**Kick-off: robot for kidney stone surgery**

We treat kidney stones in client hospitals with equipment we build and maintain ourselves. Our surgeons hold a flexible ureteroscope for hours beside the X-ray. We want a bedside cart that handles the scope and a console from which the surgeon works it: 25 systems a year.

The system must:
- take our scope (3 mm shaft, 650 mm long, Luer port, thumb lever moving ±45° at up to 20 N), our 11/13 Fr access sheath (373 mm with hub) and laser fibres of 200 to 270 µm, with a payload of 1 kg;
- draw the scope clear of the sheath and advance its tip 120 mm beyond, at 80 mm/s; roll it ±180°; feed the fibre 25 mm;
- keep the shaft from buckling outside the patient, and stop at a set push force;
- suit tables that put the scope's axis 800 to 1,000 mm high, level to 10° nose-down, with the sheath's seat 450 mm clear of the cart's base;
- pass doors 1,000 mm wide and 2,100 mm high, disposables removed;
- weigh at most 170 kg a unit, for one person to push;
- keep the cart upright under 150 N at 1.5 m, from any side;
- run on 230 V and 900 W in all, stop from either unit, and let staff withdraw the scope from the bedside after a mains failure;
- give the surgeon 120 mm of height adjustment and armrests that bear 200 N;
- wipe clean with disinfectant. Whatever touches the scope's shaft or the sheath comes off without tools for sterilising.

Aim for a build cost of EUR 60,000 a system and EUR 25,000 for all tooling. We are a small machine-building shop with two fitters. We have no moulding presses, and our technicians must reach the electronics without dismantling the mechanics.

## Design

**What the scope's length demands**

To clear the sheath and then pass it by 120 mm, the scope needs at least 373 + 120 = 493 mm of straight travel. I take 540 mm. The tip then parks 19 mm short of the hub and ends 148 mm beyond the sheath.

The sheath has to be held on the same line. A jointed robot arm would have to carry the whole beam and carriage, about 21 kg, or be paired with a second arm for the sheath. Both cost more than one straight arm on a lift and a tilt axis, so the cart gets a 1,437 mm arm, a sheath holder at its tip and a carriage that runs along it.

The tilt pivot stands 1,030 mm high and the lift lowers it 300 mm. With the arm level, the scope's axis covers 1,030 to 730 mm. Tilt runs from upright to 105°, which is 15° nose-down. Upright, a lowered arm would reach down to 163 mm, below the base cover's 250 mm top, so the controller lowers it only when tilted.

**Holding a 3 mm shaft straight**

Up to 650 mm of bare shaft lies between the scope's handle and the sheath. Four sliding supports cut the longest gap to under 150 mm. Buckling load rises with the square of that ratio, about 19 times.

The supports must close up evenly as the carriage advances. A scissor linkage would do it, but bars long enough for a 133 mm pitch spread to about 131 mm when closed to 25 mm. That is nearly all of the 146 mm inside the arm, where the carriage's drive must pass too. I use wire ropes on two stepped drums instead. The carriage's rope turns the largest lanes, of 35 mm pitch radius, and lanes of 7, 14, 21 and 28 mm move the supports 1/5 to 4/5 as far. The guiding cones are hollow and 30 mm high, so at 25 mm pitch each tip enters the next base.

The four support links curve differently to lie beside one another. Sintered PA12 makes four shapes without moulds. They are tumbled and sealed, and each comes off with one thumb screw, as does the sheath holder.

**Lift and tilt: what hangs, what holds**

Pivot, arm, carriage and payload come to about 31 kg, or 304 N. A counterweight would add another 31 kg and need 300 mm of free run in a column that already holds the drives. A 200 W servo through a 2:1 belt and a 5 mm ball screw gives 0.64 × 2 × 2π / 0.005 = 1,608 N before losses, rated 1,400 N. 

A ball screw runs back under load, so a 2 N m brake sits on the screw itself. It holds 2 × 2π / 0.005 = 2,510 N even if the belt is lost.

Tilt is worst with the arm level and the carriage forward: (14 × 0.15 + 6 × 0.4 + 1 × 0.63) × 9.81 = 50 N m, on estimated masses. A second 200 W servo drives a hollow 100:1 strain-wave gear through a 2.4:1 belt and is rated 67 N m. A 1.5 N m brake on the gear's input holds about 150 N m.

**Five motions at the scope**

*Insertion.* With the arm upright the carriage and scope weigh 7 kg, or 69 N. A 100 W servo on a 12 × 10 ball screw is rated 180 N at 100 mm/s. The coarse lead lets staff push the carriage back once its brake is lifted. On an arm tilted nose-down the freed carriage would slide toward the patient, so a 0.05 N m friction drag sits on the screw's far end. It takes 31 N of the rating and leaves 149 N.

*Roll.* A 40 W gearmotor and a 3:1 belt give 2.5 N m. Head and scope, 3.5 kg with their centre 50 mm off axis, would ask 1.7 N m. Without power that load would turn the scope, so the motor has a 0.1 N m power-off brake, which holds 0.1 × 28 × 3 = 8.4 N m at the roll shaft. The shaft is hollow and turns ±210°, so loose leads can twist in it and no slip ring is needed.

*Deflection.* A fork moves the scope's own thumb lever. At the lever's outer end, 33 mm from the hub, 1 N m gives 30 N.

*Tools.* Two small lead-screw motors feed the fibre 30 mm and work a basket over 20 mm. The fibre runs inside a steel tube that slides in a hose to the Luer port, so it cannot bow.

Motor current would hide a few newtons at the scope behind rope and seal friction. A three-axis force sensor therefore sits directly under the head.

**Keeping a tall cart on its wheels**

The arm hangs in front of the column, so without ballast forward tipping is the tight case. Three ballast plates, about 22 kg together, lie at the back of a 20 mm steel chassis. They act 0.377 m behind the front wheels' worst contact line and add 83 N m. The estimate with them is 269 N m against the 225 N m required. Without them it would be 186 N m.

**The surgeon's side**

Two bought lifting columns raise desk, controls and monitor together by 150 mm. They offer 1,600 N for roughly 50 kg plus 200 N on the armrests, about 690 N in all. The armrest is one 15 mm aluminium plate. With all 200 N at the front of one pad, 0.53 m ahead of its support, the 58 mm neck bends at 106,000 / 2,175 = 49 MPa, well inside the 240 MPa at which 6061-T6 yields.

**Shapes without injection moulds**

One steel mould for a cover the size of the cart's base would cost more than the whole tooling aim. Large covers are vacuum-formed ABS, 3 mm thick with 3° draft on the console's. Five forming moulds make six covers, because both halves of the cart's base come from one form. The arm pads need two foam moulds.

Column and arm covers are 2 mm aluminium, laser-cut and bent. The arm's caps, the housings and most other small complex shapes are sintered PA12. Frames and mechanisms are mostly 6061, milled, turned or laser-cut. The chassis is laser-cut and welded, and the posts' seats are milled afterwards so that welding distortion does not tilt the column. Rails, screws, gears, motors and brakes are catalogue parts.

**Getting cables through three moving axes**

The small drives ride in the carriage, so only power, fieldbus and stop lines have to follow it along the arm. They share one 7 mm cable, which passes the tilt gear's 25 mm bore and rolls in a loop of 30 mm radius, 4.3 times its diameter. Many drag-chain cables need 5 times or more, so one rated for this bend must be chosen. Soft lips close the slots in the arm and column.

Either stop button acts through a safety relay on every drive of the cart. Either button also stops the desk's columns: the third contacts of both lie in series, through the link cable, in the line to the columns' stop relay. So the desk moves only with the link plugged in. A 48 V, 3 Ah battery backs the cart. A bedside keypad can then move insertion, and a guarded button frees its brake.

**Build and service order**

Chassis and posts come first, then the lift and tilt drives, crown plate, column covers and electronics. The arm is built on its spine and bolted to the tilt hub. Carriage and head follow, and the carriage housing slides on once the head is wired. The console is built from the floor up.

The cart's supplies, servo drives and relay sit on one 232 mm panel, which comes out through a 236 mm opening behind the rear door. The arm stays in place.

**Check against the brief**

- Scope travel: met, 19 mm clear of the hub and 148 mm beyond the sheath. A sheath 100 mm longer would leave only 48 mm.
- Speed, roll, fibre feed: met by rating, at 100 mm/s, ±210° and 30 mm.
- Scope, sheath and fibre: met for the 3 mm shaft, in cone bores of 3.8 mm, for the Luer port and for the sheath. The grip on the fibre is to be tested.
- Lever and payload: met by calculation, ±45° at 30 N, and 1 kg.
- Buckling and push-force limit: to be tested. The sensor's range is 200 N, so fine resolution must be proved.
- Table height and angle: met with the arm level, 730 to 1,030 mm. Missed for high tables at 10° nose-down: the sheath's seat then lies 895 × sin 10° = 155 mm below the pivot and reaches only 875 mm. The pivot must rise to 1,000 + 155 = 1,155 mm on a taller column, with 355 mm of lift; the upright cart then measures 2,084 mm.
- Clearance to the base: met, 483 mm at 10° nose-down with a castor turned outward. The arm tips to one side only.
- Doors: met. The cart is 1,959 mm high and 797 mm wide with its castors turned out; the console is 987 mm wide with its castors turned out and 890 mm over its stop button.
- Mass and pushing by one person: to be tested. The working estimate is 137 kg for the cart and 100 kg for the console; adding up the pieces gives nearer 154 and 116 kg. All are under 170 kg.
- Tipping: to be tested. The 269 N m assumes 154 kg. At 137 kg with the same balance it is about 241 N m, so the cart must not be lightened unless its castors are set farther apart front to back. The third plate gives 28 N m of this; without it the lighter cart would have 213 N m and fail. Backward is the tight case: with the front and rear contact lines 0.348 m apart and the third plate just behind the rear one, the lighter cart keeps 130 × 9.81 × 0.348 − 213 − 2 = 229 N m, so it must be pulled that way too. Those 4 N m to spare rest on estimated masses: the balance must be worked out from weighed pieces, and the castors spread if it falls short. Sideways, with the arm level, the lighter cart keeps about 137 × 9.81 × 0.282 − 50 = 329 N m.
- 230 V: met, with a C14 inlet made for 250 V in each unit. 900 W: to be tested. The two mains supplies can deliver 600 + 450 = 1,050 W, so the controller runs lift, tilt and desk only one at a time. Whatever still runs together must be summed at the mains, losses included.
- Stop from either unit: met for every drive of the cart and for the desk's lift. The roll's brake then holds 8.4 N m against the 1.7 N m that head and scope ask.
- Access to electronics: met. The panel comes out through the rear door, and the carriage's electronics lie under a housing held by four screws. The console's lie behind its rear cover and front shell, with four screws each.
- Withdrawal after mains failure: met from the bedside. The console has no battery, so a bent tip must be freed by lifting the scope out of its latch. At 15° nose-down the freed carriage pushes inward with 7 × 9.81 × sin 15° = 18 N. The drag on its screw holds 0.05 × 2π / 0.01 = 31 N, so it stays where it is. Staff push it back against about 31 + 18 = 49 N.
- Desk travel: met, 150 mm.
- Armrests: met by calculation. The plate bears 200 N. At the pad's front this load lies 0.91 m ahead of the lifting columns and puts 182 N m on them. The desk's own 50 kg, centred about 0.24 m ahead on estimated masses, add 118 N m. One column may have to bear the first alone and half of the second, 241 N m, so each is bought with a rated moment of 300 N m.
- Cleaning: to be tested, since the slot lips part around moving pieces and some disinfectants crack ABS; the covers' grade must suit those in use. Tool-free removal is met; the sealed PA12 must still prove itself in sterilising.
- Cost and tooling: not costed, nor are the hours that two fitters need for 25 systems a year. All must be worked out before release. Formed covers, sintered parts and catalogue drives serve both aims.
- Weak spot: roll has no hard stop. It relies on the controller and a multi-turn encoder to protect the leads. This stays open until a stop that allows the full 420° is added.

**Still open**

The model that follows has neither the taller cart column nor the roll's hard stop yet:
- Release waits for both. Posts, covers, lift screw, rails and cable runs have to be worked out for the new height.
- Mass and tipping must then be summed again.

design.py (build123d, millimetres) builds the pieces and their assembly, and ends with product, the parts list, where each made piece names the folder of its shop programs. Part 1 of 6:

FILE: design.py
"""Kidney stone robot: a patient cart that drives a flexible ureteroscope, and the surgeon's console."""

import functools
import math

from build123d import *


# ---------------------------------------------------------------- sizes: cart
BASE_Y, BASE_RIM, BASE_TOP = 22, 126, 250
BASE_PLAN = [(330, -280), (362, -162), (362, 162), (330, 280)]
FORMED_WALL, SHEET, PRINT_WALL, PILLAR_D, DRAFT = 3, 2, 2.5, 16, 3
CHASSIS_Z, CHASSIS_T = 106, 20
CART_CASTOR = dict(wheel=85, width=16, track=56, trail=32, height=CHASSIS_Z, stem=18, bolt=12)
CART_CASTORS = [(x, BASE_Y + y) for y in (-206, 206) for x in (-314, 314)]
APRON_Y, APRON_T, PAN_X, PAN_Z = 237, 6, 222, 46
BALLAST, BALLAST_Y = (440, 110, 20), 203  # all three plates lie at the back, against the arm's overhang
CHASSIS_WINDOWS = [(-110, 110, -218, -55), (150, 215, -218, -100), (-215, -150, -218, -100)]  # the belly pan closes them all from below
BASE_SEAM, POST_SEAT, DOWEL, DOWEL_Y = 0.8, 1, (6, 20), (20, 60)
STEP_POSTS, STEP_POST_L, STEP_PAD = (260, 420), 100, (16, 10)
COLUMN_X, COLUMN_Y, COVER_BEND = 208, 115, 16
TIERS = {"lower": (253, 532), "middle": (533, 1081), "upper": (1082, 1212)}
STRIP_X, STRIP_Z, STRIP_W, STRIP_L = 87, 892, 15, 332
BAND_Z, BAND_H, CAP_H, LIGHT_H, LIGHT_D = 1213, 20, 22, 32, 44
HANDLE_Z, HANDLE_T, HANDLE_X, HANDLE_W, HANDLE_REAR, HANDLE_TIP, SPOKE_X = 958, 30, 280, 38, 316, -140, 80
DOOR_X, DOOR_SEAM, BRACKET_T, LIP_SEAL_T, FINGER_GAP = 150, 900, 10, 2, 25
POST_X, POST_T, POST_FRONT, POST_TOP, CROWN_T = 130, 20, -20, 1212, 15
SHELF_Z, SHELF_T, PANEL_Z, PANEL_T, PANEL, LEDGE_H = 540, 10, 385, 4, (232, 262), 16
PIVOT_Z, LIFT_STROKE, TILT_RANGE, NECK_D, NECK_BORE, FLANGE_D = 1030, 300, 105, 62, 25, 86
LIFT_SCREW, LIFT_MOTOR, LIFT_LEAD = (-75, 5), (66, 15), 5
MOTOR_TEETH, LIFT_TEETH, TILT_TEETH, BELT_TAKE_UP = 30, 60, 72, 4
LIFT_RAIL_Z, LIFT_RAIL_L, LIFT_BLOCK_Z = 560, 560, (35, -110)
SLIDE_T, SLIDE_TOP, SLIDE_BOTTOM, TILT_MOTOR_DROP, BUFFER_H = 15, 152, -150, 100, 30
GEAR_RATIO, GEAR_FACE, GEAR_PCD, FLANGE_T, MOUNT_H = 100, -98, 74, 9, 30
RISER_T, FLOAT, SEAT_SLIDE = 12, 1, 0.02  # a screw's tail bearing slides in its seat, with so much room
LIFT_BRAKE, TILT_BRAKE, BRAKE_EAR, BRAKE_SPACER, KEY = (65, 32, 58), (92, 22, 84), 6, (8, 24), (5, 20)  # brakes: outside, length, bolt circle
KEYPAD, KEYPAD_Z, KEY_PITCH, EARTH_BAR, EARTH_PITCH = (190, 44), 1070, 25, (84, 12, 9), 8

# ---------------------------------------------------------------- sizes: arm
ARM_X, ARM_FACE, ARM_BACK = 81, -275, -168
ARM_BOTTOM, ARM_TOP, REAR_CAP, TIP_CAP = 463, 1900, 77, 158
SPINE_T, CHEEK_T, CHEEK_W = 10, 6, 87
SCOPE_Y, STROKE = -385, 540
CARRIAGE_SLOT_X, SUPPORT_SLOT_X, LIP_W, LIP_T = 40, -44, 14, 1.5
CARRIAGE_SLOT, SUPPORT_SLOT, ARM_SEAM, ARM_SEAL_T, FACE_SCREW_SPOTS = 18, 10, 1, 1, ((28, 10), (56, 24))  # screws: x, and drop under the tip cap
SUPPORT_Z, SUPPORT_PITCH, LINK_RISE, LINK_D, LINK_BULGE = 1262, 133, 121, 8, (29, 17, 6, -5)
CONE_D, CONE_H, HOLDER_Z, SEAT_Z, SHEATH_TOP = 31, 29, 1862, 1925, 2302
SADDLE_Z, FEED_SCREW_Y, INSERTION_LEAD, TAIL_T = 830, -234, 10, 12
SCREW_DRAG = (38, 4, 23, 18, 30)  # the drag on the insertion screw's far end: flange, its thickness, body, length, bolt circle
ARM_RAIL_Z, ARM_RAIL_L, ARM_BLOCK_Z, ARM_MOTOR_Z = 730, STROKE + 200, 62, 664
SUPPORT_RAIL_Y, SUPPORT_RAIL_Z, SUPPORT_RAIL_L = -235, 1220, 560
DRUM_Y, DRUM_Z, DRUM_STEP, DRUM_LANE, DRUM_X, ROPE = -225, (520, 1840), 14, 12, -50, 0.5
GUARD_X, GUARD_H, GUARDS = 15.5, 79, {"lower": (595, 400, (179, 390)), "upper": (1085, 270, (20, 259))}  # first z, length, screws
HARNESS_Z, HARNESS_SLEEVE, NECK_DUCT = 792, (13, 22), (2.5, 34, 17)  # the duct's wall, height and reach past the pivot
HARNESS_Y, LOOP_R, LOOP_Z = -192, 30, 605  # the harness's fixed strand, and the radius and lowest point of its rolling loop
SERVO_LEAD_Y, SERVO_TIE_Y, SERVO_PLUG_Z = -185, -193, 561  # the insertion servo's cable: beside the harness, under its last tie, at the socket

# ---------------------------------------------------------------- sizes: carriage and head
BOX_X, BOX_FRONT, BOX_Z, BOX_H, PLATE_Y, PLATE_T = 65, -430, 647, 263, -280, 8
ROLL_BLOCK_Z, ROLL_BLOCK_H, ROLL_MOTOR_Y, ROLL_RANGE, ROLL_TAKE_UP = 850, 32, -320, 210, (-6, 1)
SENSOR_D, SENSOR_H = 44, 18
BOSS_D, BOSS_H, HEAD_H, HEAD_SIDE, HEAD_REAR, HEAD_NOSE, DECK_X, HEAD_PLATE_T = 88, 25, 232, 78, 48, -57, 26, 8
HUB, COUPLER_D, GRIP_D, CLAMP_Z, SCOPE_D, SCOPE_ROOT, SCOPE_L = (10, 155), 76, 26, 212, 3, 350, 650
TOOL_SLANT, TOOL_X, TOOL_Z, TOOL_W, TOOL_L, TOOL_H, TOOL_R, CHANNEL = 10, 14, 114, 80, 142, 33, 12, 20
HANDLE_SCREW_SPOTS = [(-4, 140), (0, 192), (-13, 278), (5, 294)]
TOOL_BEVEL = (6, 10)
FEED_STROKE, GRIP_STROKE, TOOL_LEAD, LEVER_RANGE = 30, 20, 2, 45
CAPILLARY, GUIDE_HOSE, GUIDE_Y, GUIDE_LAP = (1.1, 0.7, 55), (3, 1.3), 75, 4  # outside, bore, length
TAIL_BORE, HOSE_SEAT = 1.6, 2.9  # the tail tube slides in the holder; the hose is pressed into a drilled hole

# ---------------------------------------------------------------- sizes: console
CONSOLE = Location((-1150, 110, 0), (0, 0, 10))
FRAME_Z, FRAME_T, FRAME_X, FRAME_NOTCH, FRAME_REAR, SKIRT_T = 132, 10, 420, 140, 870, 4
DESK_CASTOR = dict(wheel=115, width=20, track=76, trail=42, height=FRAME_Z, stem=10, bolt=10)
DESK_CASTORS = [(x, y) for y in (-37, 825) for x in (-384, 384)]
WING_PLAN = [(268, 118, 60), (322, 20, 80), (322, -100, 50), (436, -100, 58), (436, 886, 50)]
WING_RIM, WING_SLOPE, DECK_Z, DECK_FROM, WING_CROWN = 156, 3.5, 240, 290, 1500
CABINET_X, CABINET_TOP, CABINET_FRONT, CABINET_SEAM, CABINET_REAR, BULGE_FRONT = 378, 708, 430, 520, 765, 330
VENT_Z, VENT_H, VENT_X, VENT_W, BEZEL, TRIM_SHEET = 550, 90, 267, 5, (118, 126, 12), 1.5
WING_POST, WING_POST_L = (370, 20), 60
LIFTER_X, LIFTER_Y, DESK_STROKE, DUCT = 338, 650, 150, (224, 84, 680)
BULKHEAD_X, BULKHEAD_Y = 285, 560
DESK_Z, DESK_T, SEAM_Z, SEAM_GAP, BRIDGE_TOP, DESK_CHEEK_X = 768, 10, 912, 1, 1085, 382
DESK_PLAN = [(333, 470, 20), (333, 250, 14), (428, 250, 14), (428, 778, 35)]
ARMREST_Z, ARMREST_T, TRIM_T, RAMP_FROM = 845, 15, 20, 60
LEG_GAP, LEAD_GAP = 3, 5  # in the tub's windows: over the armrest's legs, and under them, where a lead passes
TUB_KNEE, BRIDGE_KNEE, CHEEK_PANEL = (76, 412), (52, 515), (58, 140)
MONITOR, MONITOR_Y, MONITOR_Z, SCREEN = (690, 432), 405, 1342, (630, 355)
STAND_W, STAND_Y, STAND_T, BAR_Y, BAR_T = 118, 520, 8, 700, 20
MASTER, MASTER_GRIP_Y, MASTER_ARM_Z, MASTER_ROD_Z, MASTER_SWING, MASTER_STROKE = (110, 600), -55, 785, 1011, 12, 120
LEFT_GRIP, DESK_SWITCH = (-228, -25), (380, 28)
TRAY_X, TRAY_Z, TRAY_T, TRAY_FRONT = 264, 12, 3, -112

# ---------------------------------------------------------------- catalogue sizes
PITCH = {2: 0.4, 2.5: 0.45, 3: 0.5, 4: 0.7, 5: 0.8, 6: 1, 8: 1.25, 10: 1.5, 12: 1.75}
CLEARANCE = {2: 2.4, 2.5: 2.9, 2.9: 3.4, 3: 3.4, 3.5: 4, 4: 4.5, 5: 5.5, 6: 6.6, 8: 9, 10: 11}
CAP_HEAD = {2: 3.8, 2.5: 4.5, 3: 5.5, 4: 7, 5: 8.5, 6: 10, 8: 13, 10: 16}
SEAT_PRESS, SHAFT_PRESS = 0.01, 0.006  # bearings: M7 in the housing, k5 on the shaft
PIN_PRESS, PANEL_HOLE = 0.02, 22.5  # dowels: reamed under size; 22 mm panel fittings
CLINCH = {3: (4.2, 6.3, 1.5), 4: (5.4, 7.9, 2)}  # self-clinching nuts: shank, body, height
# Bearings are bought with seals (2RS), which their standard names leave out
BEARINGS = {688: (8, 16, 5), 608: (8, 22, 7), 6001: (12, 28, 8), 6202: (15, 35, 11), 6801: (12, 21, 5), 6805: (25, 37, 7)}
JOURNAL = {bore: bore + SHAFT_PRESS for bore, _, _ in BEARINGS.values()}
# Profile guides: rail width and height, hole pitch, rail screw and the metal under its head; block width, top, underside and length, hole pattern and screw.
GUIDES = {
    20: dict(w=20, h=17.5, pitch=60, screw=5, seat=9, bw=44, top=30, gap=4.6, bl=77.5, holes=(32, 36), tap=5),
    15: dict(w=15, h=15, pitch=60, screw=4, seat=9.7, bw=34, top=28, gap=4.3, bl=61, holes=(26, 26), tap=4),
    12: dict(w=12, h=8, pitch=25, screw=3, seat=3.5, bw=27, top=13, gap=3, bl=45, holes=(20, 20), tap=3),
    9: dict(w=9, h=6.5, pitch=20, screw=3, seat=3, bw=20, top=10, gap=2, bl=21.5, holes=(15, 0), tap=3),  # the short block
    7: dict(w=7, h=4.8, pitch=15, screw=2, seat=2.5, bw=17, top=8, gap=1.5, bl=22.5, holes=(12, 8), tap=2),
}
# Servos: flange, length, pilot, bolt circle, screw, shaft and its length.
SERVOS = {200: dict(side=60, long=125, pilot=50, pcd=70, screw=5, shaft=14, out=30), 100: dict(side=40, long=120, pilot=30, pcd=46, screw=4, shaft=8, out=25)}
# Fixed ball screw supports FK15 and FK8, by journal: flange, its height, spigot and its length, bolt circle, screw.
SUPPORTS = {15: dict(side=52, high=15, pilot=40, spigot=17, pcd=50, screw=5), 8: dict(side=35, high=9, pilot=28, spigot=14, pcd=35, screw=3)}
BELT_PITCH, BELT_BACK = 3, 1.2  # HTD 3M

ADD, CUT, KEEP = Mode.ADD, Mode.SUBTRACT, Mode.INTERSECT
UP, DOWN, FRONT, BACK, LEFT, RIGHT = (0, 0, 1), (0, 0, -1), (0, -1, 0), (0, 1, 0), (-1, 0, 0), (1, 0, 0)
SIDES, HANDS = (-1, 1), ((-1, "left"), (1, "right"))
HERE = Location()
THREADS = []


# ---------------------------------------------------------------- features
def piece(make):
    """Builds a piece once, and keeps the list of its threads with it."""

    @functools.cache
    @functools.wraps(make)
    def built(*sizes):
        THREADS.clear()
        part = make(*sizes)
        part.threads = list(THREADS)
        return part

    return built


def facing(point, way, across=None):
    return Location(Plane(origin=point, z_dir=way, x_dir=across))


def level(z):
    return Plane.XY.offset(z)


def wall(y):
    """The sketch plane (x, z) at y; it faces the front."""
    return Plane.XZ.offset(-y)


def flank(x):
    """The sketch plane (y, z) at x; it faces right."""
    return Plane.YZ.offset(x)


def ring(pcd, count, start=0):
    return [(pcd / 2 * math.cos(a), pcd / 2 * math.sin(a)) for a in (math.radians(start + 360 * k / count) for k in range(count))]


def corners(wide, long):
    return list(dict.fromkeys((i * wide / 2, j * long / 2) for i in SIDES for j in SIDES))


def both(half):
    """A whole outline from its right half."""
    return [*half, *[(-p[0], *p[1:]) for p in reversed(half)]]


def outline(points, radius=0):
    """A face through corners (u, v) or (u, v, radius)."""
    spots, arcs = [Vector(p[0], p[1]) for p in points], []
    for k, corner in enumerate(spots):
        r = points[k][2] if len(points[k]) > 2 else radius
        back, ahead = (spots[k - 1] - corner).normalized(), (spots[(k + 1) % len(spots)] - corner).normalized()
        half = math.radians(back.get_angle(ahead)) / 2
        run = r / math.tan(half)
        arcs.append((corner + back * run, corner + (back + ahead).normalized() * (r / math.sin(half) - r) if r else None, corner + ahead * run))
    edges = []
    for (a, mid, b), following in zip(arcs, arcs[1:] + arcs[:1]):
        if mid is not None:
            edges.append(Edge.make_three_point_arc(a, mid, b))
        if (following[0] - b).length > 1e-6:
            edges.append(Edge.make_line(b, following[0]))
    face = Face(Wire(edges))
    return face if face.normal_at().Z > 0 else -face


def rectangle(u0, u1, v0, v1, radius=0):
    return outline([(u0, v0), (u1, v0), (u1, v1), (u0, v1)], radius)


def centred(wide, long, radius=0):
    return rectangle(-wide / 2, wide / 2, -long / 2, long / 2, radius)


def beside(points, distance, closed=True):
    """The corners of a path moved to its left, with their radii grown or shrunk."""
    spots, moved = [Vector(p[0], p[1]) for p in points], []
    for k, spot in enumerate(spots):
        a = (spot - spots[k - 1]).normalized() if k or closed else None
        b = (spots[(k + 1) % len(spots)] - spot).normalized() if k < len(spots) - 1 or closed else a
        a = b if a is None else a
        shift = Vector(-a.Y - b.Y, a.X + b.X) * (distance / (1 + a.dot(b)))
        r = points[k][2] if len(points[k]) > 2 else 0
        moved.append((spot.X + shift.X, spot.Y + shift.Y, r and r - distance * math.copysign(1, a.cross(b).Z)))
    return moved


def folded(path, thickness):
    """The section of a bent sheet; the path and its radii are those of the middle of the sheet."""
    return outline(beside(path, thickness / 2, False) + beside(path, -thickness / 2, False)[::-1])


def pad(plane, face, amount, mode=ADD):
    extrude(plane * face, amount, dir=plane.z_dir, mode=mode)


def block(x0, x1, y0, y1, z0, z1, mode=ADD, radius=0):
    pad(level(z0), rectangle(x0, x1, y0, y1, radius), z1 - z0, mode)


def rods(d, start, end, points=((0, 0),), plane=Plane.XY, mode=ADD):
    add([Solid.make_cylinder(d / 2, end - start, Plane(plane.from_local_coords((*p, start)), z_dir=plane.z_dir)) for p in points], mode=mode)


def spun(profile):
    """A solid of revolution about z through (diameter, z)."""
    return Solid.revolve(Plane.XZ * outline([(d / 2, z) for d, z in profile]), 360, Axis.Z)


def seat(d, depth, place):
    """A bored seat with its lead-in, sunk from the face at place."""
    add(place * spun([(0, 0), (d + 1, 0), (d, -0.5), (d, -depth), (0, -depth)]), mode=CUT)


def thread(d, start, end, pitch=None, male=False):
    THREADS.append({"male": male, "d": d, "pitch": pitch or PITCH[d], "from": [round(v, 3) for v in start], "to": [round(v, 3) for v in end]})


def bearing_seat(number, place):
    _, outside, width = BEARINGS[number]
    seat(outside - SEAT_PRESS, width, place)


def floating_seat(number, place):
    """An H7 seat in which the outer ring slides both ways."""
    _, outside, width = BEARINGS[number]
    seat(outside + SEAT_SLIDE, width + 2 * FLOAT, place)


def pin_hole(d, depth, place):
    """A blind hole, reamed under size for a dowel."""
    add(place * spun([(0, 0), (d - PIN_PRESS, 0), (d - PIN_PRESS, -depth), (0, -depth - 0.3 * d)]), mode=CUT)


def tapped(d, depth, points, plane):
    """Tapped holes of a bought part, sunk from the plane."""
    rods(d, -depth, 0, points, plane, CUT)
    for p in points:
        thread(d, plane.from_local_coords((*p, 0)), plane.from_local_coords((*p, -depth)))


# ---------------------------------------------------------------- screws
CAP, SUNK, BUTTON, SET, TAPPING, KNOB = "Cap screw", "Countersunk screw", "Button screw", "Set screw", "Tapping screw", "Link knob"
STANDARD = {CAP: "ISO4762", SUNK: "ISO10642", BUTTON: "ISO7380", SET: "ISO4026", TAPPING: "TAPPING", KNOB: "knurled thumb screw"}
FASTENERS = []


class Screws:
    """A set of like screws. Their heads bear at points and look along way; grip is what they clamp, and sunk is how deep the heads lie.
    Set screws, and the screws of drives, guides and hand controls, go in with medium thread locker."""

    def __init__(self, body, kind, d, length, grip, way, points, frame=HERE, sunk=0):
        self.body, self.kind, self.d, self.length, self.grip, self.sunk = body, kind, d, length, grip, sunk
        size = f"{'' if kind == TAPPING else 'M'}{d}x{length}"
        self.name, self.standard = f"{kind} {size}", f"{STANDARD[kind]} {size}"
        self.places = [one * facing(p, way) for one in (frame if isinstance(frame, list) else [frame]) for p in points]
        self.way = tuple(round(v, 5) for v in Plane(self.places[0]).z_dir)
        before = sum(len(s.places) for s in FASTENERS if s.name == self.name)
        self.copies = [f"{self.name}-{before + k + 1}" for k in range(len(self.places))]
        FASTENERS.append(self)

    def clearance(self):
        hole, head = CLEARANCE[self.d], 2.24 * self.d if self.kind == SUNK else math.ceil(1.5 * self.d + 1.5)
        neck = [(head, 0), (hole, (hole - head) / 2)] if self.kind == SUNK else [(head, 0), (hole, 0)] if self.sunk else [(hole, 0)]
        mouth = [(0, self.sunk), (head, self.sunk)] if self.sunk else [(0, 0)]
        return spun([*mouth, *neck, (hole, -self.grip), (0, -self.grip)])


def drill(builder, at, clear=(), tap=()):
    """The holes of these sets of screws, in the piece that stands at at. A tapped hole is blind where the metal is thick enough."""
    part, tools = builder.part, []
    room = part.bounding_box()
    for screws in (*clear, *tap):
        for place in (at.inverse() * p for p in screws.places):
            head, inward = place.position, -Plane(place).z_dir
            if screws in clear:
                tool = place * screws.clearance()
                tools += [tool] * tool.bounding_box().overlaps(room)
                continue
            start = -screws.sunk if screws.kind == SET else screws.grip
            hits = sorted({round((p - head).dot(inward), 4) for p, _ in part.find_intersection_points(Axis(head, inward))})
            hits = [t for t in hits if t > start - 0.01]
            if len(hits) < 2 or hits[0] > screws.length - 1:
                continue
            enter, leave = hits[:2]
            if screws.kind == TAPPING:
                pilot, floor = round(0.78 * screws.d, 1), min(screws.length + 2, leave + 0.5)
                tools.append(place * spun([(0, -start), (pilot, -start), (pilot, -floor), (0, -floor)]))
                continue
            d, pitch = screws.d, PITCH[screws.d]
            full, core = screws.length + 2 * pitch, d - pitch
            floor = full + 2 * pitch
            if floor + 0.3 * core + 1 > leave:
                full, past = leave, leave + (d / 3 if screws.kind == SET else 0.5)
                tools.append(place * spun([(0, -start), (d, -start), (d, -past), (0, -past)]))
            else:
                tools.append(place * spun([(0, -start), (d, -start), (d, -full), (core, -full), (core, -floor), (0, -floor - 0.3 * core)]))
            thread(d, head + inward * enter, head + inward * full)
    add(tools, mode=CUT)


@piece
def make_screw(kind, d, length):
    with BuildPart() as screw:
        if kind == TAPPING:
            add(spun([(0, -length), (0.2 * d, -length), (d, 0.8 * d - length), (d, 0), (1.9 * d, 0), (1.9 * d, 0.48 * d), (1.25 * d, 0.83 * d), (0, 0.83 * d)]))
            block(-0.45 * d, 0.45 * d, -0.1 * d, 0.1 * d, 0.4 * d, d, CUT)
            block(-0.1 * d, 0.1 * d, -0.45 * d, 0.45 * d, 0.4 * d, d, CUT)
        elif kind == KNOB:
            with BuildSketch(level(d)):
                Circle(2 * d)
                with PolarLocations(2 * d + 0.2, 12):
                    Circle(0.8, mode=CUT)
            extrude(amount=2 * d)
            add(spun([(0, -length), (d - 0.7, -length), (d, 0.35 - length), (d, 0), (2 * d, 0), (2 * d, d), (0, d)]))
            thread(d, (0, 0, 0), (0, 0, -length), male=True)
        else:
            tip = min(0.12 * d, 0.6)
            head = {CAP: [(d, 0), (CAP_HEAD[d], 0), (CAP_HEAD[d], 0.9 * d), (0.9 * CAP_HEAD[d], d)], SUNK: [(d, -0.62 * d), (2.24 * d, 0)], SET: [(d, 0)],
                    BUTTON: [(d, 0), (1.9 * d, 0), (1.85 * d, 0.16 * d), (1.4 * d, 0.4 * d), (0.8 * d, 0.55 * d)]}[kind]
            add(spun([(0, -length), (d - 2 * tip, -length), (d, tip - length), *head, (0, head[-1][1])]))
            with BuildSketch(level(head[-1][1])):
                RegularPolygon({CAP: 0.4, SET: 0.25}.get(kind, 0.31) * d, 6, major_radius=False)
            extrude(amount=-0.45 * d, mode=CUT)
    return screw.part


def screws(name):
    return [place * make_screw(s.kind, s.d, s.length) for s in FASTENERS if s.name == name for place in s.places]


def on(points, z=0):
    return [(*p, z) for p in points]


# ---------------------------------------------------------------- bought parts that several joints use
@piece
def make_bearing_ring(number, inner):
    bore, outside, width = BEARINGS[number]
    split = bore + 0.32 * (outside - bore)
    with BuildPart() as race:
        rods(split if inner else outside, 0, width)
        rods(bore if inner else split + 0.5, 0, width, mode=CUT)
    return race.part


def rail_holes(size, length, every=1):
    pitch = GUIDES[size]["pitch"]
    count = int((length - 10) // pitch)
    return [(0, (length - count * pitch) / 2 + k * pitch) for k in range(0, count + 1, every)]


def rail_screws(body, size, length, screw_length, frame, every=1):
    g = GUIDES[size]
    return Screws(body, CAP, g["screw"], screw_length, g["seat"], UP, on(rail_holes(size, length, every), g["seat"]), frame)


def block_screws(body, kind, size, length, grip, frame, sunk=0):
    g = GUIDES[size]
    return Screws(body, kind, g["tap"], length, grip, UP, on(corners(*g["holes"]), g["top"] + grip), frame, sunk)


def rail_section(size, play=0):
    w, h = GUIDES[size]["w"] / 2 + play, GUIDES[size]["h"]
    return outline(both([(w, 0), (w, 0.55 * h), (w - 0.08 * h, 0.68 * h), (w, 0.81 * h), (w, h + play)]))


@piece
def make_rail(size, length):
    """Lies on z = 0 and runs along y."""
    g = GUIDES[size]
    with BuildPart() as rail:
        pad(wall(length), rail_section(size), length)
        rods(CLEARANCE[g["screw"]], 0, g["h"], rail_holes(size, length), mode=CUT)
        rods(CAP_HEAD[g["screw"]] + 0.5, g["seat"], g["h"], rail_holes(size, length), mode=CUT)
    return rail.part


@piece
def make_guide_block(size):
    g = GUIDES[size]
    with BuildPart() as runner:
        block(-g["bw"] / 2, g["bw"] / 2, -0.34 * g["bl"], 0.34 * g["bl"], g["gap"], g["top"])
        block(0.5 - g["bw"] / 2, g["bw"] / 2 - 0.5, -g["bl"] / 2, g["bl"] / 2, g["gap"], g["top"] - 0.5)
        pad(wall(g["bl"]), rail_section(size, 0.05), 2 * g["bl"], CUT)
        tapped(g["tap"], 1.5 * g["tap"], corners(*g["holes"]), level(g["top"]))
    return runner.part


def servo_screws(body, watts, length, frame):
    s = SERVOS[watts]
    return Screws(body, CAP, s["screw"], length, 7, DOWN, on(ring(s["pcd"], 4, 45), -7), frame)


@piece
def make_servo(watts):
    """Flange on z = 0, shaft upward; brake and encoder in the tail, and a socket on its +y side."""
    s = SERVOS[watts]
    half, holes = s["side"] / 2, ring(s["pcd"], 4, 45)
    with BuildPart() as case:
        block(-half, half, -half, half, -s["long"], 0, radius=2)
        notch = holes[0][0] - s["screw"] - 0.5
        for i, j in corners(2, 2):
            block(*sorted((i * notch, i * half)), *sorted((j * notch, j * half)), -s["long"], -7, CUT)
        rods(s["pilot"] - 0.02, 0, 3)
        block(-9, 9, half, half + 10, 12 - s["long"], 36 - s["long"], radius=2)
        rods(CLEARANCE[s["screw"]], -7, 0, holes, mode=CUT)
        rods(s["shaft"] + 0.2, -30, 3, mode=CUT)
    return case.part


@piece
def make_motor_shaft(d, inside, out):
    with BuildPart() as shaft:
        add(spun([(0, 0.1 - inside), (d, 0.1 - inside), (d, out - 0.5), (d - 1, out), (0, out)]))
        block(d / 2 - 0.5, d, -d, d, 4, out, CUT)
    return shaft.part


def pulley_d(teeth):
    return teeth * BELT_PITCH / math.pi - 0.76


def pulley_screw(body, d, length, bore, width, frame, flat=0.5):
    return Screws(body, SET, d, length, 0, RIGHT, [(bore / 2 - flat + length, 0, width / 2)], frame, sunk=30)


@piece
def make_pulley(teeth, bore, width, screw):
    """A flanged HTD 3M pulley on z = 0, its set screw on +x."""
    d = pulley_d(teeth)
    with BuildPart() as pulley:
        with BuildSketch(level(1.5)):
            Circle(d / 2)
            with PolarLocations(d / 2 - 0.3, teeth):
                Circle(0.9, mode=CUT)
        extrude(amount=width - 3)
        for z in (0, width - 1.5):
            rods(d + 4, z, z + 1.5)
        rods(bore, 0, width, mode=CUT)
        rods(screw, 0, d / 2, [(0, width / 2)], flank(0), CUT)
        thread(screw, (d / 2, 0, width / 2), (bore / 2, 0, width / 2))
    return pulley.part


@piece
def make_belt(teeth, other_teeth, distance, width):
    """Lies round a pulley at the origin and another on +x."""
    with BuildPart() as belt:
        for grow, mode in ((BELT_BACK, ADD), (0, CUT)):
            a, b = pulley_d(teeth) / 2 + grow, pulley_d(other_teeth) / 2 + grow
            cos = (a - b) / distance
            sin = math.sqrt(1 - cos * cos)
            p, q = [(a * cos, s * a * sin) for s in SIDES], [(distance + b * cos, s * b * sin) for s in SIDES]
            with BuildSketch(level(-width / 2)):
                with BuildLine():
                    ThreePointArc(p[0], (-a, 0), p[1])
                    Line(p[1], q[1])
                    ThreePointArc(q[1], (distance + b, 0), q[0])
                    Line(q[0], p[0])
                make_face()
            extrude(amount=width, dir=UP, mode=mode)
    return belt.part


def support_screws(body, journal, length, frame, riser=0):
    s = SUPPORTS[journal]
    return Screws(body, CAP, s["screw"], length, s["high"] + riser, UP, on(ring(s["pcd"], 4, 45), s["high"]), frame)


@piece
def make_support_unit(journal):
    s = SUPPORTS[journal]
    with BuildPart() as unit:
        block(-s["side"] / 2, s["side"] / 2, -s["side"] / 2, s["side"] / 2, 0, s["high"], radius=4)
        rods(s["pilot"] - 0.02, -s["spigot"], 0)
        rods(CLEARANCE[s["screw"]], 0, s["high"], ring(s["pcd"], 4, 45), mode=CUT)
        rods(1.6 * journal + 0.2, -s["spigot"], s["high"], mode=CUT)
    return unit.part


@piece
def make_support_races(journal):
    s = SUPPORTS[journal]
    with BuildPart() as races:
        rods(1.6 * journal, -s["spigot"], s["high"])
        rods(journal, -s["spigot"], s["high"], mode=CUT)
    return races.part


@piece
def make_lock_nut(d, pitch, outside, height):
    with BuildPart() as nut:
        with BuildSketch():
            Circle(outside / 2)
            Circle(d / 2, mode=CUT)
            with PolarLocations(outside / 2, 4):
                Rectangle(3, 3, mode=CUT)
        extrude(amount=height)
        thread(d, (0, 0, 0), (0, 0, height), pitch)
    return nut.part


@piece
def make_ball_nut(screw, body_d, body_l, flange_d, flange_t, flats, hole, holes):
    """Its flange lies under z = 0."""
    with BuildPart() as nut:
        rods(flange_d, -flange_t, 0)
        block(-flange_d, flange_d, -flats / 2, flats / 2, -flange_t, 0, KEEP)
        rods(body_d - 0.04, 0, body_l)
        rods(screw + 0.1, -flange_t, body_l, mode=CUT)
        rods(hole, -flange_t, 0, holes, mode=CUT)
    return nut.part


def unit_screws(body, size, length, frame):
    return Screws(body, CAP, 3, length, 2, UP, [(0, s * (size[1] / 2 + 5), 2) for s in SIDES], frame)


@piece
def make_unit(wide, long, high, sockets=2):
    """An enclosed electrical unit on a foot plate, with cooling slots and a row of keyed sockets on its top."""
    with BuildPart() as unit:
        block(-wide / 2, wide / 2, -long / 2 - 10, long / 2 + 10, 0, 2, radius=2)
        block(-wide / 2, wide / 2, -long / 2, long / 2, 2, high, radius=2)
        rods(CLEARANCE[3], 0, 2, [(0, s * (long / 2 + 5)) for s in SIDES], mode=CUT)
        if sockets == 2:
            with BuildSketch(level(high)):
                with GridLocations(1, long / 12, 1, 5):
                    Rectangle(0.7 * wide, long / 30)
            extrude(amount=-2, mode=CUT)
        for y in socket_row(long, sockets):
            block(-8, 8, y - 5, y + 5, high, high + 4)
            pad(level(high), outline([(-6, y - 3), (6, y - 3), (6, y + 1), (4, y + 3), (-6, y + 3)]), 4, CUT)
    return unit.part


def socket_row(long, sockets=2):
    return [10 - long / 2 + k * (long - 20) / (sockets - 1) for k in range(sockets)]


def sensor_screws(body, length, frame):
    return Screws(body, CAP, 2, length, 8, UP, [(s * 7, 0, 8) for s in SIDES], frame)


@piece
def make_sensor():
    """A flat sensor that looks along -y."""
    with BuildPart() as sensor:
        block(-10, 10, -5, 5, 0, 8, radius=1)
        rods(4, 5, 8, [(0, 4)], wall(0))
        rods(CLEARANCE[2], 0, 8, [(-7, 0), (7, 0)], mode=CUT)
    return sensor.part


@piece
def make_encoder_ring():
    with BuildPart() as scale_ring:
        add(spun([(25.04, 0), (36, 0), (36, 6), (28.5, 6), (28.5, 7), (25.04, 7)]))
    return scale_ring.part


@piece
def make_buffer(d, height, stud=0):
    with BuildPart() as buffer:
        add(spun([(0, 0), (d, 0), (0.85 * d, height), (0, height)]))
        if stud:
            rods(stud, -9, 0)
            thread(stud, (0, 0, 0), (0, 0, -9), male=True)
    return buffer.part


BOARD_HOLES, STANDOFF_H, BOARD_T, BOARD, BOARD_R = corners(80, 60), 8, 1.6, (90, 70), 3
# Where each board's keyed sockets stand.
POWER_SOCKETS = {"supply": (35, 0), "relay": (8, -25), "bus": (-10, -25), "keypad": (-26, -25), "release": (24, -25), "arm": (14, 25), "left light": (-30, 25), "right light": (-21, 25),
                 "top light": (-12, 25)}
TOOL_SOCKETS = {"harness": (36, 0), "left drive": (-20, 26), "right drive": (20, 26), "tool motors": (2, -26), "force sensor": (-23, -26)}
INPUT_SOCKETS = {"supply": (-36, 0), "computer": (-26, -26), "left fan": (-12, -26), "right fan": (-2, -26), "master": (19, -26), "left grip": (37, -10), "stop": (37, 10),
                 "columns": (-22, 26), "link": (0, 26), "clutch": (17, 26), "laser pedal": (28, 26)}


def board_screws(body, frame):
    return Screws(body, CAP, 3, 6, BOARD_T, UP, on(BOARD_HOLES, BOARD_T), frame)


def standoffs(frame):
    return [frame * Pos(*p, -STANDOFF_H) for p in BOARD_HOLES]


def standoff_holes(at, frame, depth):
    tapped(3, depth, BOARD_HOLES, Plane(at.inverse() * frame * Pos(0, 0, -STANDOFF_H)))


@piece
def make_standoff():
    with BuildPart() as standoff:
        with BuildSketch():
            RegularPolygon(2.75, 6, major_radius=False)
        extrude(amount=STANDOFF_H)
        rods(3, -4, 0)
        thread(3, (0, 0, 0), (0, 0, -4), male=True)
        tapped(3, 6, [(0, 0)], level(STANDOFF_H))
    return standoff.part


@piece
def make_board():
    with BuildPart() as board:
        with BuildSketch():
            RectangleRounded(*BOARD, BOARD_R)
            with Locations(*BOARD_HOLES):
                Circle(1.6, mode=CUT)
        extrude(amount=BOARD_T)
    return board.part


@piece
def make_panel_part(barrel, head, proud, behind):
    """A round socket or button that a ring nut holds in a panel whose face is z = 0."""
    with BuildPart() as fitting:
        add(spun([(0, -behind), (barrel - 2, -behind), (barrel - 2, -12), (barrel, -12), (barrel, 0), (barrel + 7, 0), (barrel + 7, 3), (barrel - 4, 3),
                  (barrel - 4, proud / 2), (head, proud / 2), (head, proud - 2), (head - 6, proud), (0, proud)]))
        thread(barrel, (0, 0, -12), (0, 0, 0), 1, male=True)
    return fitting.part


INLET_HOLE, INLET_EARS = (28, 48), [(-20, 0), (20, 0)]


def inlet_screws(body, frame):
    return Screws(body, CAP, 3, 8, 3, UP, on(INLET_EARS, 3), frame)


@piece
def make_inlet():
    """IEC 60320 C14 inlet with its switch, fuses and filter."""
    with BuildPart() as inlet:
        block(-25, 25, -28, 28, 0, 3, radius=4)
        block(-13.5, 13.5, -23.5, 23.5, -40, 0, radius=2)
        pad(level(-12), outline(both([(12, -21), (12, -9), (7, -4)])), 15, CUT)
        for x, y in ((-7, -14), (7, -14), (0, -10)):
            block(x - 1, x + 1, y - 2, y + 2, -12, 0)
        block(-9, 9, 7, 20, 3, 6, radius=1)
        rods(CLEARANCE[3], 0, 3, INLET_EARS, mode=CUT)
    return inlet.part


def castor_sizes(large):
    return (DESK_CASTOR if large else CART_CASTOR).values()


@piece
def make_castor_stem(large):
    *_, height, stem, bolt = castor_sizes(large)
    with BuildPart() as top:
        with BuildSketch(level(height - 6)):
            RegularPolygon(24 if large else 16, 6, major_radius=False)
        extrude(amount=6)
        rods(12, height - 30, height)
        rods(bolt, height, height + stem)
        thread(bolt, (0, 0, height), (0, 0, height + stem), male=True)
    return top.part


@piece
def make_castor_fork(large):
    """Trails toward +x."""
    wheel, width, track, trail, height, *_ = castor_sizes(large)
    half = (track - width) / 2 - 1
    with BuildPart() as fork:
        rods(2 * min(half, 18), 0.3 * wheel, height - 6.1)
        pad(wall(half - 2), outline([(0, 0.3 * wheel), (trail + 0.3 * wheel, 0.25 * wheel, 12), (trail + 0.35 * wheel, 0.8 * wheel, 20), (0, 0.95 * wheel)]), 2 * half - 4)
        pad(wall(half - 4), outline([(trail, 0.7 * wheel), (trail + wheel / 2 + 10, 0.62 * wheel, 2), (trail + wheel / 2 + 10, 0.7 * wheel, 2), (trail, 0.82 * wheel)]), 2 * half - 8)
        rods(10.1, -half, half, [(trail, wheel / 2)], wall(0), CUT)
        rods(12.1, height - 30.1, height, mode=CUT)
    return fork.part


@piece
def make_castor_wheels(large):
    wheel, width, track, *_ = castor_sizes(large)
    with BuildPart() as wheels:
        for side in SIDES:
            rods(wheel, side * track / 2 - width / 2, side * track / 2 + width / 2)
        fillet(wheels.edges().filter_by(GeomType.CIRCLE), 4)
        rods(10, -track / 2, track / 2)
    return wheels.part


@piece
def make_castor_cap(large):
    wheel, width, track, *_ = castor_sizes(large)
    face, r = (track + width) / 2, (0.39 if large else 0.44) * wheel
    with BuildPart() as cap:
        with BuildSketch(Plane.XZ):
            with BuildLine():
                Polyline((0, face + 4), (0, face), (r, face), (r, face + 1))
                TangentArc((0, face + 4), (r, face + 1), tangent=(1, 0))
            make_face()
        revolve(axis=Axis.Z)
    return cap.part


def axles(forks, sizes, sides=(1,)):
    return [fork * facing((sizes["trail"], 0, sizes["wheel"] / 2), (0, side, 0)) for fork in forks for side in sides]


def motor_screws(body, kind, size, length, grip, frame):
    return Screws(body, kind, size[4], length, grip, UP, on(ring(size[3], size[5], 45 if size[5] > 2 else 0), grip), frame)


@piece
def make_gearmotor(d, length, pilot, pcd, screw, count, shaft):
    """Gearhead's face on z = 0; the encoder is the slimmer tail."""
    with BuildPart() as case:
        add(spun([(0, -length), (d - 2, -length), (d - 2, 8 - length), (d, 8 - length), (d, 0), (pilot - 0.02, 0), (pilot - 0.02, 2), (shaft + 0.2, 2), (shaft + 0.2, -10), (0, -10)]))
        tapped(screw, 2 * screw, ring(pcd, count, 45 if count > 2 else 0), Plane.XY)
    return case.part


@piece
def make_thumb_screw(length):
    with BuildPart() as screw:
        with BuildSketch(level(5)):
            Circle(7)
            with PolarLocations(7.2, 16):
                Circle(0.8, mode=CUT)
        extrude(amount=4)
        rods(8, 0, 5)
        rods(4, -length, 0)
        thread(4, (0, 0, 0), (0, 0, -length), male=True)
    return screw.part


@piece
def make_insert():
    with BuildPart() as insert:
        rods(5, -6, 0)
        rods(4, -6, 0, mode=CUT)
    return insert.part


@piece
def make_cable_bush(hole, length):
    with BuildPart() as bush:
        add(spun([(hole - 2.5, -length), (hole + 0.8, -length), (hole + 0.8, 0), (hole + 3, 0), (hole + 3, 1), (hole - 2.5, 1)]))
    return bush.part


@piece
def make_window_bush(wide, long, radius, length):
    with BuildPart() as bush:
        for grow, start, high, mode in ((0.4, -length, length, ADD), (1.5, 0, 1, ADD), (-1.5, -length, length + 1, CUT)):
            pad(level(start), centred(wide + 2 * grow, long + 2 * grow, radius + grow), high, mode)
    return bush.part


CLIP_T = 1.2


@piece
def make_cable_clip(d):
    """A P-clip whose screw is at the origin and whose loop runs along y."""
    with BuildPart() as clip:
        block(-5, 12, -5, 5, 0, CLIP_T)
        rods(d + 2 * CLIP_T, -5, 5, [(12, d / 2 + CLIP_T + 0.1)], wall(0))
        rods(d + 0.1, -5, 5, [(12, d / 2 + CLIP_T + 0.1)], wall(0), CUT)
        rods(CLEARANCE[4], 0, CLIP_T, mode=CUT)
    return clip.part


LUG_T = 0.8


@piece
def make_ring_terminal():
    """Its wire leaves along +x."""
    with BuildPart() as terminal:
        rods(8, 0, LUG_T)
        block(0, 8, -1.5, 1.5, 0, LUG_T)
        rods(3.6, 6, 14, [(0, 2)], flank(0))
        rods(4.3, 0, LUG_T, mode=CUT)
    return terminal.part


@piece
def make_earth_stud():
    with BuildPart() as stud:
        add(spun([(0, 0), (4, 0), (4, 7.5), (3.1, 8), (0, 8)]))
    return stud.part


@piece
def make_earth_nut():
    """A nut on a captive toothed washer."""
    with BuildPart() as nut:
        with BuildSketch(level(0.6)):
            RegularPolygon(3.5, 6, major_radius=False)
        extrude(amount=3.2)
        rods(8.2, 0, 0.6)
        tapped(4, 3.8, [(0, 0)], level(3.8))
    return nut.part


def behind(*sets):
    """The far face of the sheet that these screws go into: where their nuts stand."""
    return [place * facing((0, 0, -s.grip - SHEET), DOWN) for s in sets for place in s.places]


def sheet_holes(d, at, places):
    """Holes through the sheet under these places, in the piece that stands at at."""
    for place in places:
        rods(d, -SHEET, 0, plane=Plane(at.inverse() * place), mode=CUT)


@piece
def make_clinch_nut(d):
    shank, body, high = CLINCH[d]
    with BuildPart() as nut:
        add(spun([(d, -0.9), (shank, -0.9), (shank, 0), (body, 0), (body, high), (d, high)]))
    return nut.part


@piece
def make_hex_nut(d, flats, high, collar=0):
    with BuildPart() as nut:
        with BuildSketch():
            RegularPolygon(flats / 2, 6, major_radius=False)
        extrude(amount=high)
        if collar:
            rods(flats - 0.5, high, high + collar)
        rods(d, 0, high + collar, mode=CUT)
    return nut.part


@piece
def make_dowel(d, length):
    with BuildPart() as dowel:
        add(spun([(0, 0), (0.8 * d, 0), (d, 0.1 * d), (d, length - 0.1 * d), (0.8 * d, length), (0, length)]))
    return dowel.part


# ================================================================ patient cart: base and column
POST_REAR = COLUMN_Y - SHEET
SLIDE_Y = POST_FRONT - GUIDES[20]["top"]
SHELF_TOP = SHELF_Z + SHELF_T
CHASSIS_AT, BASE_AT = Pos(0, BASE_Y, CHASSIS_Z), Pos(0, BASE_Y, BASE_RIM)
CART_FORKS = [Pos(*p) for p in CART_CASTORS]
APRONS_AT = [CHASSIS_AT * Pos(0, y) for y in (APRON_T - APRON_Y, APRON_Y)]
BALLAST_AT = [BASE_AT * Pos(0, BALLAST_Y, k * BALLAST[2]) for k in range(3)]
STEP_POSTS_AT = [BASE_AT * Pos(*p) for p in corners(*STEP_POSTS)]
BASE_PILLARS = [(x, y) for x in (-182, 182) for y in (-48, 80)]
BASE_PILLAR_L = BASE_TOP - FORMED_WALL - BASE_RIM
POSTS_AT = [Pos(s * POST_X, 0, BASE_RIM) for s in SIDES]
# One dowel in each end of a post sets it on the chassis and under the crown.
POST_DOWELS_AT = [Pos(s * POST_X, y, z - DOWEL[1] / 2) for y, z in zip(DOWEL_Y, (BASE_RIM - POST_SEAT, POST_TOP)) for s in SIDES]
PANEL_BACK = POST_FRONT + PANEL_T
SHELF_AT, CROWN_AT, PANEL_AT, PIVOT = Pos(0, 0, SHELF_Z), Pos(0, 0, POST_TOP), Pos(0, PANEL_BACK, PANEL_Z), Pos(0, 0, PIVOT_Z)
LEDGES_AT = [Pos(0, POST_FRONT, PANEL_Z + s * (PANEL[1] / 2 - 7)) for s in SIDES]
PANEL_WINDOW, PANEL_WINDOWS_AT = (90, 24, 10), [PANEL_AT * facing((55, 0, s * 97), BACK, RIGHT) for s in SIDES]
LIFT_RAILS_AT = [facing((s * POST_X, POST_FRONT, LIFT_RAIL_Z), FRONT, RIGHT) for s in SIDES]
LIFT_BLOCKS_AT = [facing((s * POST_X, POST_FRONT, PIVOT_Z + z), FRONT, RIGHT) for s in SIDES for z in LIFT_BLOCK_Z]
LIFT_SCREW_AT, LIFT_NUT_AT = Pos(*LIFT_SCREW, SHELF_TOP), Pos(*LIFT_SCREW, PIVOT_Z - 60)
LIFT_NUT_HOLES = tuple(hole for start in (45, -45, 0) for hole in ring(47, 2, start))  # DIN 69051 flange
LIFT_SUPPORT_AT, LIFT_BEARING_AT = LIFT_SCREW_AT * Pos(0, 0, RISER_T), Pos(*LIFT_SCREW, POST_TOP + FLOAT)
LIFT_BRAKE_AT = facing((*LIFT_SCREW, POST_TOP), DOWN, LEFT)
LIFT_KEY_AT = LIFT_BRAKE_AT * Pos(0, 0, LIFT_BRAKE[1] / 2)
LIFT_MOTOR_AT = facing((*LIFT_MOTOR, SHELF_TOP), DOWN, LEFT)
LIFT_MOTOR_HOLES = ring(SERVOS[200]["pcd"], 4, 45)
PULLEY_W, BELT_W = 19, 15
LIFT_PINION_AT = LIFT_MOTOR_AT * Pos(0, 0, 12)
LIFT_PULLEY_AT = facing((*LIFT_SCREW, SHELF_TOP - 12), DOWN, LEFT)
LIFT_SPAN = Vector(LIFT_MOTOR) - Vector(LIFT_SCREW)
LIFT_BELT_AT = facing((*LIFT_SCREW, SHELF_TOP - 12 - PULLEY_W / 2), UP, LIFT_SPAN)
BUFFER_Y = SLIDE_Y - SLIDE_T / 2
LIFT_BUFFERS_AT = [Pos(0, BUFFER_Y, SHELF_TOP), facing((0, BUFFER_Y, POST_TOP), DOWN)]
POST_FACE, SENSOR_LEAD = POST_X - POST_T / 2, 14  # a limit sensor sees its block so far before the buffer
LIFT_SENSOR_Z = [PIVOT_Z + z + s * (GUIDES[20]["bl"] / 2 - SENSOR_LEAD) for s, z in ((-1, LIFT_BLOCK_Z[1] - LIFT_STROKE), (1, LIFT_BLOCK_Z[0]))]
LIFT_SENSORS_AT = [facing((POST_FACE, POST_FRONT + 5, z), LEFT, UP) for z in LIFT_SENSOR_Z]
CLIP_SPOT, EARTH_SPOT, EARTH_EARS = (91, 660), (50, 528), (-36, 36)  # y and z on a post
CLIPS_AT = [facing((s * POST_FACE, *CLIP_SPOT), (-s, 0, 0), BACK) for s in SIDES]
GEAR_AT = facing((0, SLIDE_Y - SLIDE_T, PIVOT_Z), FRONT, RIGHT)
FLANGE_AT = facing((0, GEAR_FACE, PIVOT_Z), FRONT, RIGHT)
HUB_L = GEAR_FACE - ARM_BACK
TILT_MOTOR_AT = facing((0, SLIDE_Y + MOUNT_H + 2, PIVOT_Z - TILT_MOTOR_DROP), FRONT, UP)
TILT_PINION_AT = TILT_MOTOR_AT * Pos(0, 0, 11)
TILT_PULLEY_AT = TILT_PINION_AT * Pos(TILT_MOTOR_DROP, 0)
TILT_BELT_AT = TILT_PINION_AT * Pos(0, 0, PULLEY_W / 2)
TILT_BRAKE_AT, TILT_BRAKE_HOLES = facing((0, SLIDE_Y + BRAKE_SPACER[1], PIVOT_Z), BACK, LEFT), ring(TILT_BRAKE[2], 4)
WAVE_END = -SLIDE_T - BRAKE_SPACER[1] - TILT_BRAKE[1]  # the gear's input shaft runs on through the brake
MOUNT_AT, MOUNT_FOOT, MOUNT_HOLES = facing((0, SLIDE_Y, PIVOT_Z - TILT_MOTOR_DROP), BACK, RIGHT), 8, corners(96, 44)
# Drives and relay are low enough for their plugs and the cables' bends behind the door.
SUPPLY_48, SUPPLY_24, DRIVE, RELAY, BATTERY = (100, 200, 45), (76, 130, 35), (40, 140, 70, 4), (23, 100, 75, 6), (110, 170, 70)
SUPPLY_48_AT, SUPPLY_24_AT = (facing((x, POST_FRONT, PANEL_Z), FRONT, RIGHT) for x in (-62, 68))
POWER_BOARD_AT = facing((79, PANEL_BACK + STANDOFF_H, 400), BACK, UP)
DRIVE_X, RELAY_X = {"lift": -6, "tilt": -50, "insertion": -94}, 30
DRIVES_AT = [facing((x, PANEL_BACK, PANEL_Z), BACK, RIGHT) for x in DRIVE_X.values()]
RELAY_AT = facing((RELAY_X, PANEL_BACK, PANEL_Z), BACK, RIGHT)
BATTERY_AT = facing((0, 40, BASE_RIM), UP, BACK)
DOOR_Y = COLUMN_Y + SHEET
DOOR_AT, COLUMN_BACK_AT = Pos(0, DOOR_Y, TIERS["lower"][0]), Pos(0, DOOR_Y, DOOR_SEAM + 1)
BRACKET_AT, HANDLE_AT, BAND_AT = Pos(0, DOOR_Y + BRACKET_T, HANDLE_Z + HANDLE_T / 2), Pos(0, 0, HANDLE_Z), Pos(0, 0, BAND_Z)

CART_INLET_AT, CART_LINK_AT, CART_STOP_AT, RELEASE_AT = (facing((x, DOOR_Y, z), BACK, RIGHT) for x, z in ((-70, 497), (-10, 497), (0, 1140), (-60, 1150)))
KEYPAD_AT, KEYPAD_LEAD = facing((0, DOOR_Y, KEYPAD_Z), BACK, RIGHT), (56, 0)
# Earth points, on bare metal under their terminals. Each has one wire, which runs to a clamp of its own in the bar on the frame.
DOOR_EARTH_AT, COLUMN_BACK_EARTH_AT = (facing((x, COLUMN_Y, z), FRONT, DOWN) for x, z in ((-80, 560), (-100, 1185)))
COVER_EARTH_AT = {tier: facing((-170, POST_REAR, z), FRONT, way) for tier, z, way in (("lower", 440, UP), ("middle", 600, DOWN), ("upper", 1150, DOWN))}
PANEL_EARTH_AT, EARTH_BAR_AT = facing((-2, PANEL_BACK, 485), BACK, LEFT), facing((-POST_FACE, *EARTH_SPOT), RIGHT, BACK)
STRIPS_AT = [facing((s * STRIP_X, SHEET - COLUMN_Y, STRIP_Z), FRONT, RIGHT) for s in SIDES]
SEALS_AT = [facing((0, -COLUMN_Y - LIP_SEAL_T, PIVOT_Z), FRONT, RIGHT), facing((0, -COLUMN_Y, PIVOT_Z), BACK, LEFT)]

BALLAST_SCREWS = Screws("cart", CAP, 10, 80, 3 * BALLAST[2], UP, [(s * 190, 0, BALLAST[2]) for s in SIDES], BALLAST_AT[2])
STEP_POST_SCREWS = Screws("cart", CAP, 5, 30, CHASSIS_T, DOWN, [(0, 0, -CHASSIS_T)], STEP_POSTS_AT)
PAN_SCREWS = Screws("cart", BUTTON, 5, 12, SHEET, DOWN, [(s * (PAN_X + 17), BASE_Y + y, CHASSIS_Z - SHEET) for s in SIDES for y in (-105, 105)])
PILLAR_SCREWS = Screws("cart", CAP, 5, 30, CHASSIS_T, DOWN, on(BASE_PILLARS, CHASSIS_Z))
BASE_SCREWS = Screws("cart", BUTTON, 5, 12, FORMED_WALL, UP, on(BASE_PILLARS, BASE_TOP))
POST_SCREWS = Screws("cart", CAP, 8, 40, CHASSIS_T - POST_SEAT, DOWN, [(0, y, -CHASSIS_T) for y in (-5, 45, 95)], POSTS_AT)
SHELF_SCREWS = [Screws("cart", CAP, 5, 30, POST_T, (s, 0, 0), [(s * (POST_X + POST_T / 2), y, SHELF_Z + SHELF_T / 2) for y in (0, 35, 70)]) for s in SIDES]
CROWN_SCREWS = Screws("cart", CAP, 6, 20, 8, UP, [(s * POST_X, y, POST_TOP + 8) for s in SIDES for y in (5, 85)], sunk=CROWN_T - 8)
LIFT_RAIL_SCREWS = rail_screws("cart", 20, LIFT_RAIL_L, 20, LIFT_RAILS_AT)
LIFT_SUPPORT_SCREWS = support_screws("cart", 15, 35, LIFT_SUPPORT_AT, RISER_T)
LIFT_BRAKE_SCREWS = Screws("cart", CAP, 3, 40, LIFT_BRAKE[1], UP, on(ring(LIFT_BRAKE[2], 3), LIFT_BRAKE[1]), LIFT_BRAKE_AT)
LIFT_MOTOR_SCREWS = servo_screws("cart", 200, 25, LIFT_MOTOR_AT)
LIFT_PINION_SCREW = pulley_screw("lift rotor", 4, 5, 14, PULLEY_W, LIFT_PINION_AT)
LIFT_PULLEY_SCREW = pulley_screw("lift screw", 4, 8, 12, PULLEY_W, LIFT_PULLEY_AT)
LIFT_SENSOR_SCREWS = sensor_screws("cart", 12, LIFT_SENSORS_AT)
SLIDE_SCREWS = block_screws("slide", CAP, 20, 16, 9.5, LIFT_BLOCKS_AT, SLIDE_T - 9.5)
NUT_BRACKET_SCREWS = Screws("slide", CAP, 6, 25, SLIDE_T, FRONT, [(x, SLIDE_Y - SLIDE_T - LIFT_SCREW[1], z) for x in (-18, 18) for z in (8, 22)], LIFT_NUT_AT)
LIFT_NUT_SCREWS = Screws("slide", CAP, 6, 20, 10, DOWN, on(LIFT_NUT_HOLES[:4], -10), LIFT_NUT_AT)
GEAR_SCREWS = Screws("slide", CAP, 4, 20, 10, UP, on(ring(102, 8, 22.5), 10), GEAR_AT)
MOUNT_SCREWS = Screws("slide", CAP, 5, 16, MOUNT_FOOT, UP, on(MOUNT_HOLES, MOUNT_FOOT), MOUNT_AT)
TILT_MOTOR_SCREWS = servo_screws("slide", 200, 16, TILT_MOTOR_AT)
TILT_PINION_SCREW = pulley_screw("tilt rotor", 4, 5, 14, PULLEY_W, TILT_PINION_AT)
TILT_PULLEY_SCREW = pulley_screw("wave generator", 4, 8, 38, PULLEY_W, TILT_PULLEY_AT)
TILT_BRAKE_SCREWS = Screws("slide", CAP, 4, 40, BRAKE_EAR + BRAKE_SPACER[1], UP, on(TILT_BRAKE_HOLES, BRAKE_EAR), TILT_BRAKE_AT)
FLANGE_SCREWS = Screws("arm", BUTTON, 5, 16, FLANGE_T, UP, on(ring(GEAR_PCD, 6), FLANGE_T), FLANGE_AT)
NECK_SCREWS = Screws("arm", SUNK, 5, 25, SPINE_T, UP, on(ring(50, 8, 22.5), HUB_L + SPINE_T), FLANGE_AT)
LEDGE_SCREWS = Screws("cart", SUNK, 4, 12, PANEL_T, FRONT, [(s * POST_X, -PANEL_T, 0) for s in SIDES], LEDGES_AT)
PANEL_SCREWS = Screws("cart", BUTTON, 4, 8, PANEL_T, BACK, [(s * (PANEL[0] / 2 - 10), PANEL_T, 0) for s in SIDES], LEDGES_AT)
CLIP_SCREWS = [Screws("cart", BUTTON, 4, 8, CLIP_T, UP, [(0, 0, CLIP_T)], clip) for clip in CLIPS_AT]
PANEL_EARTH_SCREW = Screws("cart", BUTTON, 4, 6, LUG_T, UP, [(0, 0, LUG_T)], PANEL_EARTH_AT)
EARTH_BAR_SCREWS = Screws("cart", CAP, 4, 12, 3, UP, [(x, 0, 3) for x in EARTH_EARS], EARTH_BAR_AT)
SUPPLY_SCREWS = [unit_screws("cart", SUPPLY_48, 5, SUPPLY_48_AT), unit_screws("cart", SUPPLY_24, 5, SUPPLY_24_AT)]
DRIVE_SCREWS = [unit_screws("cart", DRIVE, 5, DRIVES_AT), unit_screws("cart", RELAY, 5, RELAY_AT)]
BATTERY_SCREWS = unit_screws("cart", BATTERY, 8, BATTERY_AT)
POWER_BOARD_SCREWS = board_screws("cart", POWER_BOARD_AT)
DOOR_SCREWS, COLUMN_BACK_SCREWS = (Screws("cart", BUTTON, 4, 12, 2 * SHEET, BACK, [(s * POST_X, DOOR_Y, z) for s in SIDES for z in heights])
                                   for heights in ((285, 500, 575, 870), (1055, 1110, 1175)))
BRACKET_SCREWS = Screws("cart", CAP, 8, 30, BRACKET_T + 2 * SHEET, BACK, [(s * POST_X, 0, z) for s in SIDES for z in (-34, 34)], BRACKET_AT)
HANDLE_SCREWS = Screws("cart", SUNK, 8, 30, BRACKET_T, FRONT, [(s * SPOKE_X + x, -BRACKET_T, 0) for s in SIDES for x in (-11, 11)], BRACKET_AT)
BAND_SCREWS = Screws("cart", BUTTON, 4, 20, 10, BACK, [(s * 70, COLUMN_Y, POST_TOP + CROWN_T / 2) for s in SIDES])
CART_INLET_SCREWS = inlet_screws("cart", CART_INLET_AT)


@piece
def make_cart_chassis():
    """The posts' seats are milled in one plane after welding."""
    with BuildPart() as chassis:
        with BuildSketch():
            add(outline(beside([(*p, 28) for p in both(BASE_PLAN)], 7)))
            for window in CHASSIS_WINDOWS:
                add(rectangle(*window, 15), mode=CUT)
        extrude(amount=CHASSIS_T)
        for x in (-POST_X, POST_X):
            block(x - POST_T / 2 - 2, x + POST_T / 2 + 2, POST_FRONT - BASE_Y - 7, POST_REAR - BASE_Y + 7, CHASSIS_T - POST_SEAT, CHASSIS_T, CUT, 7)
            rods(DOWEL[0], 0, CHASSIS_T, [(x, DOWEL_Y[0] - BASE_Y)], mode=CUT)
        tapped(CART_CASTOR["bolt"], CHASSIS_T, [(x, y - BASE_Y) for x, y in CART_CASTORS], level(CHASSIS_T))
        drill(chassis, CHASSIS_AT, [PILLAR_SCREWS, STEP_POST_SCREWS, POST_SCREWS], [BALLAST_SCREWS, PAN_SCREWS, BATTERY_SCREWS])
    return chassis.part


@piece
def make_apron():
    with BuildPart() as apron:
        with BuildSketch(wall(0)):
            add(outline(both([(PAN_X + 2, PAN_Z - CHASSIS_Z, 6), (PAN_X + 4, -16, 10), (285, -6, 3), (285, 0)])))
        extrude(amount=APRON_T)
    return apron.part


PAN_PATH = both([(-PAN_X - 28, -SHEET / 2), (-PAN_X, -SHEET / 2, 3), (-PAN_X, PAN_Z - CHASSIS_Z + 3, 3)])
